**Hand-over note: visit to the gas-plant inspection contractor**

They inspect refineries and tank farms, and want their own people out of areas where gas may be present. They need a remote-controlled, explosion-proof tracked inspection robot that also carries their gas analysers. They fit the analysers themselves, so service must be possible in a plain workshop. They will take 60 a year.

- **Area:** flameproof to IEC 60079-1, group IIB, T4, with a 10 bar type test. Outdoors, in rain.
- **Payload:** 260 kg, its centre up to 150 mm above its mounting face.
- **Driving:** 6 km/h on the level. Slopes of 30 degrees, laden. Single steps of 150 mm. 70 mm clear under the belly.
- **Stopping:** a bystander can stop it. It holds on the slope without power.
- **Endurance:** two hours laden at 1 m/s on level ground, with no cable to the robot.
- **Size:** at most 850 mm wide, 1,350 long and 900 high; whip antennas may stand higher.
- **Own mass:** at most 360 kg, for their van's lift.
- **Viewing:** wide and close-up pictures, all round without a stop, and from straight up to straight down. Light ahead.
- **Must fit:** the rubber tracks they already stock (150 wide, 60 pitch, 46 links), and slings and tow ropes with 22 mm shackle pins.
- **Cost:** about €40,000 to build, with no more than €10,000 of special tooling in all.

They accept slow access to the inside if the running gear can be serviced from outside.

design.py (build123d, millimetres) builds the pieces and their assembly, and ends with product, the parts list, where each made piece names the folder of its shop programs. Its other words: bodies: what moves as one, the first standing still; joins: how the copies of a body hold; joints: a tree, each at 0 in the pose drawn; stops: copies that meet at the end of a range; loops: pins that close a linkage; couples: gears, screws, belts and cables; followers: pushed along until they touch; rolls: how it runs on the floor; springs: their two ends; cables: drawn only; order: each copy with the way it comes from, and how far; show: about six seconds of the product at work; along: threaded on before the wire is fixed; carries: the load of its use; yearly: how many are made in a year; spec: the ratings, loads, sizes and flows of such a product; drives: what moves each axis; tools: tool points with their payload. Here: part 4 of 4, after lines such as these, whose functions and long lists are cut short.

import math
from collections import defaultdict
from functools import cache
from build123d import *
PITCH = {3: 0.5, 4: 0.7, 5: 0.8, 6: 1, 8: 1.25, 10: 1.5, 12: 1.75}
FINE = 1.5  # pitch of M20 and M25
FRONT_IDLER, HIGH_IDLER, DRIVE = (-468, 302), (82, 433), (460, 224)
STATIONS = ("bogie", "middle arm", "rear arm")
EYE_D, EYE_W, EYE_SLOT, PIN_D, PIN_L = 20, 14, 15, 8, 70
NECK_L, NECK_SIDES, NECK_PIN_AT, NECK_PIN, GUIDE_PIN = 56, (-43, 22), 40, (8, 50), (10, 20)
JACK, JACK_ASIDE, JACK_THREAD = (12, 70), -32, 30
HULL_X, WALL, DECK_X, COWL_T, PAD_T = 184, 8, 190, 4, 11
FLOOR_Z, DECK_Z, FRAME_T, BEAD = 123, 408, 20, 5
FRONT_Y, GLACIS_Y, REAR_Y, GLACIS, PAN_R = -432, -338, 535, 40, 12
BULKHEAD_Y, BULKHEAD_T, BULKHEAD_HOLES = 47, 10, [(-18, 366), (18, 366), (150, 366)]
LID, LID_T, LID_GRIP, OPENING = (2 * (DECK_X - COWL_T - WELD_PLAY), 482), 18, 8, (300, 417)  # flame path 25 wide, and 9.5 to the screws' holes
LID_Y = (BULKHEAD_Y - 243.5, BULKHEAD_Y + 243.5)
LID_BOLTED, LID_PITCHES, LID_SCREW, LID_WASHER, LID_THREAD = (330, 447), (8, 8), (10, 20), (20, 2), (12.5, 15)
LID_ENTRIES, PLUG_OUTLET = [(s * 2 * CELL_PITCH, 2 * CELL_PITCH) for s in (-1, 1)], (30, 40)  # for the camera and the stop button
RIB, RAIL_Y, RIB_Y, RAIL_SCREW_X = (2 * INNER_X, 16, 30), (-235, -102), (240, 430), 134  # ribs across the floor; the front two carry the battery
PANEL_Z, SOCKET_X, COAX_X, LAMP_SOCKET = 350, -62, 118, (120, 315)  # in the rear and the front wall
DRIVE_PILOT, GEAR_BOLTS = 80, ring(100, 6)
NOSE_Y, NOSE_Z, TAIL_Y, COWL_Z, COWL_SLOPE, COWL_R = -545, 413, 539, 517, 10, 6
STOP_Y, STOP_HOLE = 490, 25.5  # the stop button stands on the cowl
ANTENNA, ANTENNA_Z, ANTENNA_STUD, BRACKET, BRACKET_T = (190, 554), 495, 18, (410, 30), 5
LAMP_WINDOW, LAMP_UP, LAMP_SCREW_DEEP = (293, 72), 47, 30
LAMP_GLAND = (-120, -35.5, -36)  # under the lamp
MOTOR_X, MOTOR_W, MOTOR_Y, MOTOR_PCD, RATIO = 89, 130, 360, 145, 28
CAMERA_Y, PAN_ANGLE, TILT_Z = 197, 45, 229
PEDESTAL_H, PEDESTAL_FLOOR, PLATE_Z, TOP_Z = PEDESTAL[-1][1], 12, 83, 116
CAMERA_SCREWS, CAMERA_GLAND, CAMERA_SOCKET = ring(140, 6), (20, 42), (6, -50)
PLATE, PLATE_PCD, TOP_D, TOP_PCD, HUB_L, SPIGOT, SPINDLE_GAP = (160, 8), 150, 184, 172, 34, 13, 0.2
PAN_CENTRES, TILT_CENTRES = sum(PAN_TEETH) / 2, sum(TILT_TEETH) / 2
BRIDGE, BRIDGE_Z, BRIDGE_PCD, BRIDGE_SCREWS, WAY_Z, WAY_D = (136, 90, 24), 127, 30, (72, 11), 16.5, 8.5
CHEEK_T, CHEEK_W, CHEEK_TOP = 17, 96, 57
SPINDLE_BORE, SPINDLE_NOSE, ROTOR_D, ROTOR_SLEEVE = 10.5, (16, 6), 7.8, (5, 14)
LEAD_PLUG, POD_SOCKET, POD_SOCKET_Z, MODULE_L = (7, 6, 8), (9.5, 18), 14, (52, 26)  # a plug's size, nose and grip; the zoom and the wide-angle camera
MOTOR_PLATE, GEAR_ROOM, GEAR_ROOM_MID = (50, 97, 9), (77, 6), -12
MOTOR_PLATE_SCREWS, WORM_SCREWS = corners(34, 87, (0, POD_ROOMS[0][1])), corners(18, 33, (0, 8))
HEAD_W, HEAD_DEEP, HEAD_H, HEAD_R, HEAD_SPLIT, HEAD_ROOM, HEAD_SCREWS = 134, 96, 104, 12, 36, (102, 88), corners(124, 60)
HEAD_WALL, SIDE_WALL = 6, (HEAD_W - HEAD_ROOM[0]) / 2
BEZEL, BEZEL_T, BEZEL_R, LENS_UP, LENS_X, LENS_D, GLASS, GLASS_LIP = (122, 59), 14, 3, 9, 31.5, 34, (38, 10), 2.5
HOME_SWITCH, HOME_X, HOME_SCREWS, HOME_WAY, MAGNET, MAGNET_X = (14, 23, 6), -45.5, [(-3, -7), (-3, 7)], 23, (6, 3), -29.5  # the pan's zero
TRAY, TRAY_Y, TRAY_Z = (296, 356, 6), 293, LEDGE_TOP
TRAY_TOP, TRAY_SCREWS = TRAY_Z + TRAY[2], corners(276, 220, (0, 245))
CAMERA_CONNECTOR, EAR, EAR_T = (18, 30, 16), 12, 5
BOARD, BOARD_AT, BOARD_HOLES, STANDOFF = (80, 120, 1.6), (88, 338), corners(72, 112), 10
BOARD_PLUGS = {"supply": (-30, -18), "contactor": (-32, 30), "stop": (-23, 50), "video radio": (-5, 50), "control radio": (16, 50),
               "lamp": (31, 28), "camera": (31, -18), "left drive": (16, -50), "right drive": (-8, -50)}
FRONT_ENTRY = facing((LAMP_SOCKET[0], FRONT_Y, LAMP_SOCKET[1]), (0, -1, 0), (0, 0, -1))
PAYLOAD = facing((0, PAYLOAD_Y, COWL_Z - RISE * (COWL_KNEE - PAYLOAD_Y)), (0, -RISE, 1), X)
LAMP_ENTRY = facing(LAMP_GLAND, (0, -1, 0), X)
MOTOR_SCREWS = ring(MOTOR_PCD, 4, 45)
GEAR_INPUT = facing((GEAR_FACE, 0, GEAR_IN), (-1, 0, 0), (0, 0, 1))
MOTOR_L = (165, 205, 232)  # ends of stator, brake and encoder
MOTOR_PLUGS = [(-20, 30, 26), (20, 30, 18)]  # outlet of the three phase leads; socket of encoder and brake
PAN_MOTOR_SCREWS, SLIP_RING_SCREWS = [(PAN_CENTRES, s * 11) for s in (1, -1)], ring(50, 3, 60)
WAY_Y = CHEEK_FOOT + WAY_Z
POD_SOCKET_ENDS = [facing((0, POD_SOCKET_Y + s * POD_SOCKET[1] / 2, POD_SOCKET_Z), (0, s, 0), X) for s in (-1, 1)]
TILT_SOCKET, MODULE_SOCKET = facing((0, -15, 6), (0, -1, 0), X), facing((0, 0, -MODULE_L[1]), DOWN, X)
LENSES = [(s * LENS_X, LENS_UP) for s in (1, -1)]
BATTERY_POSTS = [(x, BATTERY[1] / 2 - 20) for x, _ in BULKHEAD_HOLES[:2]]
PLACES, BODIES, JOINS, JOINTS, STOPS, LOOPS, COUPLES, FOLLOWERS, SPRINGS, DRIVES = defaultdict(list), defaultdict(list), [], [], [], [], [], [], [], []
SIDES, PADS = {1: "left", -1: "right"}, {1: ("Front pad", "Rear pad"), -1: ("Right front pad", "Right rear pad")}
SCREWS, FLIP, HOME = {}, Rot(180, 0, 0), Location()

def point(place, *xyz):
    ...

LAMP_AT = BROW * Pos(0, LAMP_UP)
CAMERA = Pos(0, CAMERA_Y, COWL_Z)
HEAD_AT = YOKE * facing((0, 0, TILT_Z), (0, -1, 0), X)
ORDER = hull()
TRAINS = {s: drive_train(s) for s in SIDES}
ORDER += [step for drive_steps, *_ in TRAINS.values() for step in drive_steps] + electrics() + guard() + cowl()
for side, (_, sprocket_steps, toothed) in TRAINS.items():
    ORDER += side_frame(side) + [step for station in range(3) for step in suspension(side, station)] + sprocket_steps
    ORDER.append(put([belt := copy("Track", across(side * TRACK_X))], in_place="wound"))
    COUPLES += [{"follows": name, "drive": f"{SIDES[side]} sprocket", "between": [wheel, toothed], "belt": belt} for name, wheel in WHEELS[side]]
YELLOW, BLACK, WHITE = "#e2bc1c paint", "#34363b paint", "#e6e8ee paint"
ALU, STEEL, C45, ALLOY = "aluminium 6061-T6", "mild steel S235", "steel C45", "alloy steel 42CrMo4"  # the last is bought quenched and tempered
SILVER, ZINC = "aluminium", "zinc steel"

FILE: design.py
MADE = [  # material, finish, pieces
    ("structural steel S355", BLACK, ["Hull pan", "Side plate", "Deck frame", "Bulkhead", "Battery rail", "Hull rib", "Front pad", "Rear pad", "Right front pad", "Right rear pad", "Drive ring"]),
    (STEEL, BLACK, ["Weld boss", "Ledge", "Guard cheek"]),
    (STEEL, ZINC, ["Guard shim"]),
    (STEEL, "#232427 paint", ["Hoop", "Hoop stud"]),
    ("steel DC01", BLACK, ["Guard plate"]),
    ("aluminium 5052-H32", YELLOW, ["Cowl top", "Cowl side"]),
    (ALU, YELLOW, ["Antenna bracket", "Deck rail", "Payload bar", "Bogie", "Middle arm", "Rear arm", "Idler head"]),
    (ALU, BLACK, ["Pivot block"]),
    (ALU, "#c4bd4e paint", ["Rear clevis", "Idler fork"]),
    (ALU, SILVER, ["Lid", "Wheel", "Bogie cap", "Arm cap", "Damper block", "Idler block", "Front clevis", "Drive housing", "Drive spacer", "Bearing cover", "Sprocket disc",
                   "Tray", "Bearing plate", "Motor plate", "Cowl shim"]),
    (ALU, WHITE, ["Pedestal", "Pedestal cover", "Bridge", "Cheek", "Pod", "Head shell", "Head cover"]),
    (C45, ZINC, ["Axle", "Wheel hub", "Axle spacer", "Pivot spacer", "Hub cap"]),
    ("wear steel 450 HB", ZINC, ["Sprocket"]),
    (ALLOY, ZINC, ["Pivot shaft", "Drive shaft", "Sprocket hub", "Block dowel"]),
    (ALLOY, "chrome", ["Tension rod"]),
    ("stainless steel 303", "stainless steel", ["Pan spindle", "Trunnion", "Tilt pinion", "Way tube"]),
    ("brass C360", "brass", ["Pan pinion", "Tilt wheel"]),
    ("phosphor bronze", "bronze", ["Flame sleeve", "Tilt bush"]),
    ("FR4", "green plastic", ["Controller board"]),
]


def thread(male, d, start, end, pitch=None):
    return {"male": male, "d": d, "pitch": pitch or PITCH.get(d, FINE), "from": list(start), "to": list(end)}


def bought(name, material, finish, grams, *threads):
    return {"bought": name, "material": material, "finish": finish, "grams": grams, **({"threads": list(threads)} if threads else {})}


MOTOR = "brushless servo motor 48 V 2000 W 3000 rpm 6.4 N m, 130 flange, with 24 V 12 N m spring brake and 2500-line encoder"
GEARBOX = "right-angle planetary gearbox 120, 28 to 1, 230 N m (460 peak), hollow output with an involute spline of 28 teeth, module 1"
DAMPER = "coil-over damper 195 x 30, eyes 8, with a polyurethane bump stop inside and a spring of 10 or 66 N/mm"
LAMP = "flameproof LED light bar 24 V 36 W, 2 x 12 emitters"
PAN_MOTOR = "planetary gear motor 28 mm, 24 V, 20 rpm, 1.2 N m, encoder"
TILT_MOTOR = "worm gear motor 24 V 10 rpm, 1 N m, 46 x 32, shaft 6 mm, encoder and socket"
SLIP_RING = "capsule slip ring 22 mm, 12 ways of 2 A and Ethernet, its rotor's two leads ending in plugs"
ZOOM_MODULE, WIDE_MODULE = (f"network camera module 24 V 3 W with {lens} lens and two switched Ethernet ports" for lens in ("zoom", "wide-angle"))
STOP = "flameproof emergency stop button M25 x 1.5, 40 mm head, twist release, 2 NC, with a cast-in lead"
DECK_PLUG = "flameproof socket M20 x 1.5 with keyed angled plug, up to 19 ways of 5 A"
ISOLATOR = "flameproof battery isolator switch M25 x 1.5, 60 V 150 A"
ENTRY = thread(True, 25, (0, 0, 0), (0, 0, -14))
GLAND_THREAD = thread(True, 20, (0, 0, 0), (0, 0, -10))
BOUGHT = {
    "Track": bought("rubber track 150 x 60 x 46 with steel cores, antistatic", "rubber", "#45474c rubber", 9000),
    "Motor stator": bought(MOTOR, "aluminium", "black paint", 5600),
    "Motor rotor": bought(MOTOR, "steel", "steel", 2000),
    "Motor brake": bought(MOTOR, "steel", "blackened steel", 1300),
    "Motor encoder": bought(MOTOR, "aluminium", "black paint", 300),
    "Gearbox housing": bought(GEARBOX, "aluminium", SILVER, 6500, *[thread(False, 8, (*p, 0), (*p, -19)) for p in GEAR_BOLTS],
                              *[thread(False, 8, point(GEAR_INPUT, *p, 0), point(GEAR_INPUT, *p, -18)) for p in MOTOR_SCREWS]),
    "Gearbox output": bought(GEARBOX, "steel", "steel", 1100),
    "Gearbox input": bought(GEARBOX, "steel", "steel", 400),
    "Damper body": bought(DAMPER, "aluminium", "#d09a10 paint", 140),
    "Damper rod": bought(DAMPER, "steel", "chrome", 90),
    "Damper spring": bought(DAMPER, "spring steel", "black paint", 220),
    "Middle damper spring": bought(DAMPER, "spring steel", "black paint", 85),
    "Damper pin": {"bought": f"ISO2338 {PIN_D}x{PIN_L}"},  # tolerance h8
    "Guide pin": bought("hardened dowel pin ISO 8734 10 m6 x 20", "steel", "steel", 12),
    "Neck pin": bought("hardened dowel pin ISO 8734 8 m6 x 50", "steel", "steel", 20),
    "Cheek dowel": bought("hardened dowel pin ISO 8734 4 m6 x 12", "steel", "steel", 1.2),
    "Wheel bearing inner": bought("sealed ball bearing 6004-2RS, 20 x 42 x 12", "steel", "steel", 24),
    "Wheel bearing outer": bought("sealed ball bearing 6004-2RS, 20 x 42 x 12", "steel", "steel", 45),
    "Pivot bearing inner": bought("sealed ball bearing 6005-2RS, 25 x 47 x 12", "steel", "steel", 29),
    "Pivot bearing outer": bought("sealed ball bearing 6005-2RS, 25 x 47 x 12", "steel", "steel", 51),
    "Drive bearing inner": bought("ball bearing 6208-2RS, 40 x 80 x 18", "steel", "steel", 130),
    "Drive bearing outer": bought("ball bearing 6208-2RS, 40 x 80 x 18", "steel", "steel", 240),
    "Lip seal": bought("double-lip radial seal for a 40 mm shaft in a 62 mm bore, 7 wide, NBR", "rubber", "black rubber", 27),
    "Pivot circlip": bought("shaft circlip DIN 471 25 x 1.2, groove 23.9 x 1.3", "spring steel", "blackened spring steel", 2) | {"flexible": True},
    "Spindle circlip": bought("shaft circlip DIN 471 20 x 1.2, groove 19 x 1.3", "spring steel", "blackened spring steel", 1.3) | {"flexible": True},
    "Hub key": bought("parallel key DIN6885 A 10 x 8 x 45, steel C45", "steel", "steel", 27),
    "Tension bolt": bought("hexagon bolt ISO 4017 M12 x 70, A4-80, with a locking patch to DIN 267-28", "stainless steel", "stainless steel", 72, thread(True, JACK[0], (0, 0, 0), (0, 0, -JACK[1]))),
    "Rod bush": bought("wrapped composite bush 30 x 34 x 20", "mild steel strip with sintered bronze and PTFE lining", "tin-plated steel", 30),
    "Lid screw": bought("socket cap screw M10 x 20, A4-80, with a captive bonded sealing washer 20 x 2", "stainless steel", "stainless steel", 27,
                        thread(True, LID_SCREW[0], (0, 0, 0), (0, 0, LID_WASHER[1] - LID_SCREW[1]))),
    "Washer M6": bought("large washer ISO7093 M6, 18 x 1.6, A4", "stainless steel", "stainless steel", 2.8),
    "Washer M8": bought("thick clamping washer DIN 6340 M8, 23 x 4, stainless", "stainless steel", "stainless steel", 11),
    "Antenna nut": {"bought": "ISO7040 M8"},
    "Antenna": bought("whip antenna 780 mm, M8 stud with a coaxial socket in its end", "steel", "black paint", 140, thread(True, 8, (0, 0, 0), (0, 0, -ANTENNA_STUD))),
    "Tube plug": bought("tube end plug or cap, plug for tube dia. 25 x 1-2.5", "polyethylene", "black plastic", 2.9),
    "Lid seal": bought("O-ring 520 x 3, nbr", "rubber", "black rubber", 14),
    "Housing seal": bought("O-ring 122 x 3, nbr", "rubber", "black rubber", 3.4),
    "Trunnion seal": {"bought": "ORING 17.5x1.5"},
    "Lead plug": bought("keyed push-in plug 7 x 14, 8 ways of 2 A", "PA6", "black plastic", 1.5),
    "Pod socket": bought("coupler for two keyed plugs of 8 ways, 2 A, with fixing ears", "PA6", "grey plastic", 4),
    "Rotor sleeve": bought("silicone sleeve 7.5 x 11 x 9", "silicone", "grey rubber", 0.5),
    "Camera connector": bought("keyed connector of 20 ways, 3 A, with fixing ears", "PA6", "grey plastic", 14),
    "Deck socket": bought(DECK_PLUG, "brass", "nickel-plated", 90, thread(True, 20, (0, 0, 0), (0, 0, -12))),
    "Deck plug": bought(DECK_PLUG, "brass", "nickel-plated", 110),
    "Antenna coupler": bought("flameproof antenna coupler M20 x 1.5 with an intrinsically safe output", "brass", "nickel-plated", 80, GLAND_THREAD),
    "Cable bush": bought("slit rubber cable sleeve 5 x 7.5 x 36.5, with a rim at each end", "rubber", "black rubber", 1),
    "Cable gland": bought("flameproof cable gland M20 x 1.5, cable 6 to 12 mm", "brass", "nickel-plated", 60, GLAND_THREAD),
    "Breather": bought("flameproof breather and drain M20 x 1.5, IP66", "brass", "nickel-plated", 40, GLAND_THREAD),
    "Stopping plug": bought("flameproof stopping plug M20 x 1.5", "brass", "nickel-plated", 45, GLAND_THREAD),
    "Lamp housing": bought(LAMP, "aluminium", BLACK, 1000, *[thread(False, 8, (s * HULL_X, 0, -LAMP_SCREW_DEEP), (s * (HULL_X - 18), 0, -LAMP_SCREW_DEEP)) for s in SIDES],
                           thread(False, 20, LAMP_GLAND, point(LAMP_ENTRY, 0, 0, -14))),
    "Lamp reflector": bought(LAMP, "PC", "#ff9c9c plastic", 80),
    "Lamp glass": bought(LAMP, "glass", "clear", 150),
    "Battery": bought("lithium iron phosphate battery 51.2 V 50 Ah, 250 A peak, with protection board and thermistors", "steel", "#2f5d9b paint", 23000),
    "Servo drive": bought("servo drive 48 V 50 A (130 A peak), CAN, with safe stop SS1 and a brake output", "aluminium", "black paint", 750),
    "Fuse holder": bought("bolt-down fuse 150 A 80 V in holder", "PA6", "black plastic", 90),
    "Drive fuses": bought("three-way holder with 58 V bolt-down fuses: 60 A for each drive, 40 A for the chopper", "PA6", "black plastic", 80),
    "Brake chopper": bought("brake chopper 57 V with a 0.8 ohm resistor, 4 kW for 10 s, and a thermal switch", "aluminium", SILVER, 550),
    "Branch fuses": bought("two-way holder with 58 V blade fuses: 25 A for charging, 5 A for the converter", "PA6", "black plastic", 40),
    "Return bar": bought("covered negative bus bar 150 A", "PA6", "black plastic", 110),
    "Contactor": bought("sealed contactor 150 A 80 V with precharge, coil 24 V 4 W", "PA6", "grey plastic", 300),
    "Converter": bought("DC-DC converter 48 V to 24 V 150 W", "aluminium", SILVER, 300),
    "Brake supply": bought("fused DC-DC converter 48 V to 24 V 60 W, with capacitors that hold it up for 2 s", "aluminium", SILVER, 110),
    "Tilt sensor": bought("two-axis inclinometer 24 V 0.5 W, CAN", "PA6", "black plastic", 45),
    "Radio": bought("radio modem 24 V 5 W (one serial for control, one Ethernet for the cameras)", "aluminium", "grey paint", 110),
    "Standoff": bought("brass board pillar M3, 10 high, with a stud 6 long", "brass", "brass", 2, thread(True, 3, (0, 0, 0), (0, 0, -6)), thread(False, 3, (0, 0, STANDOFF), (0, 0, 3))),
    "Stop button body": bought(STOP, "brass", "#e2bc1c paint", 150, ENTRY),
    "Stop button nut": bought("lock nut M25 x 1.5, 30 across flats", "brass", "nickel-plated", 12, thread(False, 25, (0, 0, 0), (0, 0, 5))),
    "Stop button head": bought(STOP, "PA6", "red plastic", 20),
    "Isolator body": bought(ISOLATOR, "brass", "nickel-plated", 140, ENTRY),
    "Isolator contacts": bought(ISOLATOR, "PA6", "grey plastic", 200),
    "Isolator handle": bought(ISOLATOR, "PA6", "red plastic", 20),
    "Charge socket": bought("flameproof switched charging socket M25 x 1.5, 60 V 20 A, dead until its plug is locked, with cap", "brass", "nickel-plated", 200, ENTRY),
    "Pan motor": bought(PAN_MOTOR, "steel", "steel", 190, *[thread(False, 3, (0, y, 0), (0, y, -6)) for _, y in PAN_MOTOR_SCREWS]),
    "Pan motor shaft": bought(PAN_MOTOR, "steel", "steel", 6),
    "Tilt motor": bought(TILT_MOTOR, "zinc", "steel", 170, *[thread(False, 3, (*p, 0), (*p, 6)) for p in WORM_SCREWS]),
    "Tilt motor shaft": bought(TILT_MOTOR, "steel", "steel", 6),
    "Home switch": bought("Hall switch in a flat pack 23 x 14 x 6, 3.3 V, 2 mT, open collector", "PA6", "black plastic", 4),
    "Magnet": {"bought": "MAGNET 6x3"},
    "Slip ring stator": bought(SLIP_RING, "PA6", "black plastic", 30),
    "Slip ring rotor": bought(SLIP_RING, "PA6", "black plastic", 8),
    "Camera module": bought(ZOOM_MODULE, "aluminium", "black paint", 110),
    "Lens ring": bought(ZOOM_MODULE, "aluminium", SILVER, 1),
    "Wide camera module": bought(WIDE_MODULE, "aluminium", "black paint", 70),
    "Wide lens ring": bought(WIDE_MODULE, "aluminium", SILVER, 1),
    "Window": bought("toughened glass window 38 x 10", "glass", "clear", 28),
    **{name: {"bought": f"{standard} M{d}x{length}", "finish": "stainless steel"} for name, (standard, d, length) in SCREWS.items()},
}
PIECES = {name: {"folder": name.lower().replace(" ", "_"), "material": material, "finish": finish} for material, finish, names in MADE for name in names} | BOUGHT
PIECES["Idler head"]["threads"] = [thread(False, JACK[0], (NECK_L, JACK_ASIDE, 0), (NECK_L - JACK_THREAD, JACK_ASIDE, 0))]


def cable(d, colour, *route, body="hull", frame=HOME, end_on=None):
    """A cable along straight runs from corner to corner, bent at just over three diameters. end_on: another body, and how many of the last bends ride on it."""
    route = [(frame * Pos(*p)).position for p in route]
    ways = [(b - a).normalized() for a, b in zip(route, route[1:])]
    stations = [(route[0], ways[0])]
    for corner, before, after in zip(route[1:], ways, ways[1:]):
        back = 3.2 * d * math.tan(math.radians(before.get_angle(after)) / 2)
        stations += [(corner - before * back, before), (corner + after * back, after)]
    through = [[body, [round(v, 2) for v in p], [round(v, 4) for v in heading]] for p, heading in stations + [(route[-1], ways[-1])]]
    for station in through[-2 * end_on[1] - 1:] if end_on else []:
        station[0] = end_on[0]
    return {"d": d, "finish": f"{colour} rubber", "through": through}


def from_board(plug, z):
    """Up from one of the board's plugs to a height."""
    x, y = (a + b for a, b in zip(BOARD_AT, BOARD_PLUGS[plug]))
    return (x, y, TRAY_TOP + STANDOFF + BOARD[2]), (x, y, z)


def run(x, z, *ys):
    return [(x, y, z) for y in ys]


ROTOR_TOP, STATOR_Z, CONNECTOR_Z = PLATE_Z - HUB_L + ROTOR_SLEEVE[1] - TILT_Z, PLATE_Z - HUB_L - 16, PLATE_Z - CAMERA_CONNECTOR[2]
ISOLATOR_Y, SOCKET_Y, POST_Y = REAR_Y - 48, REAR_Y - 26, sum(RAIL_Y) / 2 + BATTERY_POSTS[0][1] + 10
ENTRY_X, ENTRY_Y, LOOP_Z, PLUG_Z = LID_ENTRIES[1][0], LID_Y[1] + LID_ENTRIES[1][1], 378, DECK_Z + LID_T + PLUG_OUTLET[1]
GLAND_X, GLAND_Y = CAMERA_GLAND[0], CAMERA_Y + CAMERA_GLAND[1]
POD_X, LOOP_Y, PLUG_END = BRIDGE[0] / 2 + CHEEK_T, FRONT_Y - 14, (0, 0, LEAD_PLUG[2])
TILT_PLUG = point(Pos(0, -TILT_CENTRES, MOTOR_PLATE[2]) * TILT_SOCKET, *PLUG_END)
POD_PLUGS, WIDE_PLUG = [point(end, *PLUG_END)[1] for end in POD_SOCKET_ENDS], point(Pos(*LENSES[1], HEAD_DEEP / 2 - HEAD_WALL) * MODULE_SOCKET, *PLUG_END)
CABLES = [
    cable(8, "red", *run(-18, 366, POST_Y, 75), *run(-18, 340, 120, 145)),  # battery to fuse
    cable(8, "red", *run(-18, 340, 215, ISOLATOR_Y)),  # fuse to isolator
    cable(8, "red", *run(18, 345, ISOLATOR_Y, 410)),  # isolator to contactor
    cable(8, "red", *run(18, 336, 360, 322)),  # contactor to the drives' fuses
    cable(8, "black", *run(18, 366, POST_Y, 70), *run(18, 335, 120, 145)),  # battery to return bar
    cable(6.5, "red", *run(20, 338, 278, 250), (42, 250, 338)),  # fuses to the drives
    cable(6.5, "red", *run(6, 326, 278, 252), (-42, 252, 326)),
    cable(6.5, "black", (30, 180, 335), (42, 180, 335)),  # return bar to the drives
    cable(6.5, "black", *run(18, 330, 215, 240), (-42, 240, 330)),
    cable(4, "red", (-30, 290, TRAY_Z), (-30, 290, 329), (-4, 290, 329)),  # chopper
    cable(4, "black", (-34, 284, TRAY_Z), (-34, 284, 328), (-56, 258, 328)),
    cable(4, "red", *run(-8, 362, ISOLATOR_Y, 432), (-52, 432, 362), (-52, 432, 348)),  # isolator to the converter, by its fuse
    cable(4, "red", *run(-68, 336, 412, 376)),
    cable(4, "black", *run(-110, 335, 258, 300)),
    cable(4, "red", (-30, ISOLATOR_Y + 9, 336), *run(-50, 336, ISOLATOR_Y + 9, 452)),  # battery side of the isolator to the charging socket, by its fuse
    cable(4, "red", *run(-62, 344, 452, SOCKET_Y)),
    cable(4, "black", *run(-62, 356, SOCKET_Y, 405), *run(-48, 360, 380, 310), *run(-48, 342, 280, 258)),
    cable(5, "red", *run(-50, 334, 258, 320)),  # the right drive's link to the brake supply, and its 24 V back
    cable(4, "red", *run(-34, 349, 320, 274), *run(50, 349, 274, 258)),  # brake supply to the left drive
    cable(4, "violet", (74, 434, 338), *run(74, 356, 434, 258)),  # tilt sensor
    *[cable(d, colour, *run(s * MOTOR_X + x + aside, DRIVE[1] + z, MOTOR_Y - MOTOR_L[2], 90), *run(s * MOTOR_X + x + aside, 348, 90, 134))
      for s in SIDES for (x, z, _), d, colour, leads in zip(MOTOR_PLUGS, (6.5, 7), ("orange", "green"), ((-7, 0, 7), (0,))) for aside in leads],
    *[cable(6, "black", *run(s * COAX_X, PANEL_Z, 456, REAR_Y - 10)) for s in SIDES],  # radios to their couplers, and on to the antennas
    *[cable(6, "black", *run(s * COAX_X, PANEL_Z, REAR_Y + 24, 582), (s * COAX_X, 582, 390), (s * ANTENNA[0], ANTENNA[1], 440), (s * ANTENNA[0], ANTENNA[1], ANTENNA_Z - ANTENNA_STUD)) for s in SIDES],
    cable(5, "red", *from_board("supply", 370), (-92, 303, 370), (-92, 303, 348)),
    cable(4, "grey", *from_board("contactor", 350), (40, 368, 350)),
    cable(5, "grey", *from_board("control radio", 350), (104, 416, 350)),
    cable(5, "grey", *from_board("video radio", 386), (83, 436, 386), (-COAX_X, 436, 386), (-COAX_X, 436, 358)),
    cable(5, "violet", *from_board("left drive", 350), (104, 258, 350)),
    cable(5, "violet", *from_board("right drive", 386), (-70, 255, 386), (-70, 255, 366)),
    cable(6, "black", *from_board("lamp", 366), *run(*BULKHEAD_HOLES[2], 330, -325), *run(*LAMP_SOCKET, -390, FRONT_Y + LID_T)),
    # The lamp's own lead, with 400 of slack behind the guard
    cable(6, "black", *[point(LAMP_AT * LAMP_ENTRY, 0, 0, z) for z in (24, 48)], *[(x, LOOP_Y, z) for x, z in ((-80, 262), (70, 262), (70, 302), (-80, 302), (-80, 342), (10, 342))],
          *[point(FRONT_ENTRY, 0, -y, PLUG_OUTLET[1]) for y in (60, PLUG_OUTLET[0])]),
    # Three leads to the rear lid's sockets; their loops let it be lifted 400 and unplugged at the board and the radio
    cable(7, "black", *from_board("camera", LOOP_Z), (119, 140, LOOP_Z), *run(-3 - ENTRY_X, LOOP_Z, 140, ENTRY_Y), (-3 - ENTRY_X, ENTRY_Y, DECK_Z)),
    cable(4, "blue", (-105, 425, 358), (-105, 425, LOOP_Z), (-84, 170, LOOP_Z), *run(5 - ENTRY_X, LOOP_Z, 170, ENTRY_Y), (5 - ENTRY_X, ENTRY_Y, DECK_Z)),
    cable(5, "yellow", *from_board("stop", LOOP_Z), (65, 170, LOOP_Z), *run(100, LOOP_Z, 170, 335), *run(ENTRY_X, LOOP_Z, 370, ENTRY_Y), (ENTRY_X, ENTRY_Y, DECK_Z)),
    # Under the cowl, with slack to raise it and pull the plugs
    cable(5, "yellow", *run(ENTRY_X, PLUG_Z, ENTRY_Y - PLUG_OUTLET[0], 290), (50, 290, PLUG_Z), (50, 400, 452), *run(0, 452, 440, STOP_Y), (0, STOP_Y, COWL_Z - 42)),
    cable(8, "black", *run(-ENTRY_X, PLUG_Z, ENTRY_Y - PLUG_OUTLET[0], 130), *run(GLAND_X, PLUG_Z, 130, GLAND_Y), (GLAND_X, GLAND_Y, COWL_Z + PEDESTAL_FLOOR)),
    # In the pedestal: the camera's lead is plugged in before the pan drive is lowered
    cable(8, "black", (*CAMERA_GLAND, PEDESTAL_FLOOR), (*CAMERA_GLAND, 40), *run(-48, 40, CAMERA_GLAND[1], CAMERA_SOCKET[1]), (*CAMERA_SOCKET, 40), (*CAMERA_SOCKET, CONNECTOR_Z), frame=CAMERA),
    cable(4, "black", (3.7, -10.4, STATOR_Z), (16, -45, STATOR_Z), (16, -45, CONNECTOR_Z), frame=CAMERA),  # slip ring
    cable(3, "black", *run(PAN_CENTRES, 20, -13, -34), (PAN_CENTRES, -34, 72), (21, -50, 72), frame=CAMERA),  # pan motor
    cable(2.5, "black", *run(HOME_X, PLATE_Z + 11, HOME_SWITCH[1] / 2, HOME_WAY + 1), *run(HOME_X, 72, HOME_WAY + 1, -50), (-9, -50, 72), frame=CAMERA),  # home switch

    # The slip ring's leads: to the tilt motor, and to the socket in the right pod
    cable(3, "black", (2, ROTOR_TOP, 0), (2, WAY_Y, 0), (POD_X + TILT_PLUG[2], WAY_Y, 0), (POD_X + TILT_PLUG[2], TILT_PLUG[1], 0), body="pan", frame=HEAD_AT),
    cable(3.5, "black", (-1.9, ROTOR_TOP, 0), (-1.9, WAY_Y, 0), (-POD_X - POD_SOCKET_Z, WAY_Y, 0), (-POD_X - POD_SOCKET_Z, POD_PLUGS[0], 0), body="pan", frame=HEAD_AT),
    # The head's lead twists in the trunnion, between a loop in the pod and one in the head
    cable(3.5, "black", *[(-POD_X - out, y, z) for out, y, z in ((POD_SOCKET_Z, POD_PLUGS[1], 0), (POD_SOCKET_Z, -32, 0), (7.5, -12, 11), (7.5, 27, 11), (30.5, 27, 0), (30.5, 0, 0))],
          (-5, 0, 0), (-5, -26, -26), (-LENS_X, -26, -26), (*LENSES[1], -26), WIDE_PLUG, body="pan", frame=HEAD_AT, end_on=("tilt", 4)),
    cable(4, "black", (16 - LENS_X, LENS_UP, 26), (LENS_X - 16, LENS_UP, 26), body="tilt", frame=HEAD_AT),  # from camera to camera
]

product = {
    "name": "Explosion-proof tracked inspection robot",
    "yearly": 60,
    "pieces": PIECES,
    "bodies": dict(BODIES),
    "joins": JOINS,
    "joints": JOINTS,
    "stops": STOPS,
    "loops": LOOPS,
    "couples": COUPLES,
    "followers": FOLLOWERS,
    "springs": SPRINGS,
    "drives": DRIVES,
    # Rail 48 V, 95 A (250 A peak): battery, 150 A fuse, isolator, contactor, a 60 A fuse for each servo drive, and back by the return bar; 25 mm2, then 10 mm2 to each drive.
    # Braking charges the battery. If that takes no more, the chopper holds the rail at 57 V, and the drives, which see this, ramp the robot to a stop.
    # Rail 24 V, 4 A: the converter, fed behind the isolator through a 5 A fuse, to the board's "supply" plug and its 5 A fuse. Rail 3.3 V, 0.5 A: the board's own converter.
    # Track motors: one servo drive each (50 A, its peak set to 125 A), by three single leads of 10 mm2; a cable carries the motor's encoder and brake.
    # The drives take their orders by CAN, and read the stop rail at their safe-stop inputs, both on the "left drive" and "right drive" cables.
    # Rail 24 V, 2 A: the brake supply, fed from the drives' link behind the contactor, to each drive's logic and brake output; the motors and its own capacitors keep it up while they brake.
    # Stop button: its two NC contacts feed the 24 V stop rail. That rail holds the contactor (switched by Q1), enables the drives and feeds the camera's motors.
    # Every stop is ramped (category 1, IEC 60204-1), be it by the button, a lost supply or over-voltage: the drives brake into the chopper, and drop the brakes at standstill, or after 2 s.
    # Tilt sensor: on the left drive's CAN and 24 V. It sets speed and ramps: 1.7 m/s and 1.5 m/s2 up to 8 degrees, 0.8 and 1 up to 20, and 0.4 and 0.3 up to 30; steeper, the robot only backs off.
    # Laden on 30 degrees, slope and ramp together then pull 0.61 of the normal load, and it tips at 0.65 uphill and 0.66 downhill.
    # Pan and tilt motors: H-bridges U4 and U5 (1.5 A). Their encoders and the pan's home switch reach the controller through RC filters, on shielded pairs of the "camera" cable.
    # Cameras: 24 V through the 1 A fuse F2. Both share one Ethernet line (two pairs) through the pod's socket and the slip ring to the video radio, which also brings their zoom and focus orders.
    # Lamp: Q2, 1.5 A, by the socket in the front wall. Radios: 24 V from the board, and a coaxial lead through an isolating coupler to the antenna. Charging socket: before the isolator, through its own switch and 25 A fuse.
    "cables": CABLES,
    "order": ORDER,
    "tools": [{"on": "Cowl top-1", "at": point(PAYLOAD, 0, 0, 0), "payload_kg": 260}],
    "carries": [{"on": ["Payload bar-1", "Payload bar-2"], "newtons": 2550}],
    "show": [
        {"light": True, "seconds": 0.2},
        {"move": {"left sprocket": 180, "right sprocket": 180, "pan": -PAN_ANGLE, "tilt": 20}, "seconds": 1.4},
        {"move": {f"{side} {arm}": 7.5 for side in SIDES.values() for arm in STATIONS[1:]}, "seconds": 0.3},
        {"move": {f"{side} {arm}": 0 for side in SIDES.values() for arm in STATIONS[1:]}, "seconds": 0.3},
        {"move": {"pan": -105, "tilt": -25}, "seconds": 1.6},
        {"move": {"pan": -50, "tilt": -70}, "seconds": 1.6},
        {"move": {"left sprocket": 0, "right sprocket": 0, "pan": 0, "tilt": -30}, "seconds": 1.4},
    ],
    "rolls": {"along": [0, -1, 0], "wheels": [["left sprocket", "Track-1"], ["right sprocket", "Track-2"]], "driven_by": "left sprocket"},
    "spec": {"grams": 286000, "volts": 48, "watts": 4000, "loads": [{"in": name, "bar": 10} for name in ("Hull pan-1", "Pedestal-1", "Head shell-1")]},
}
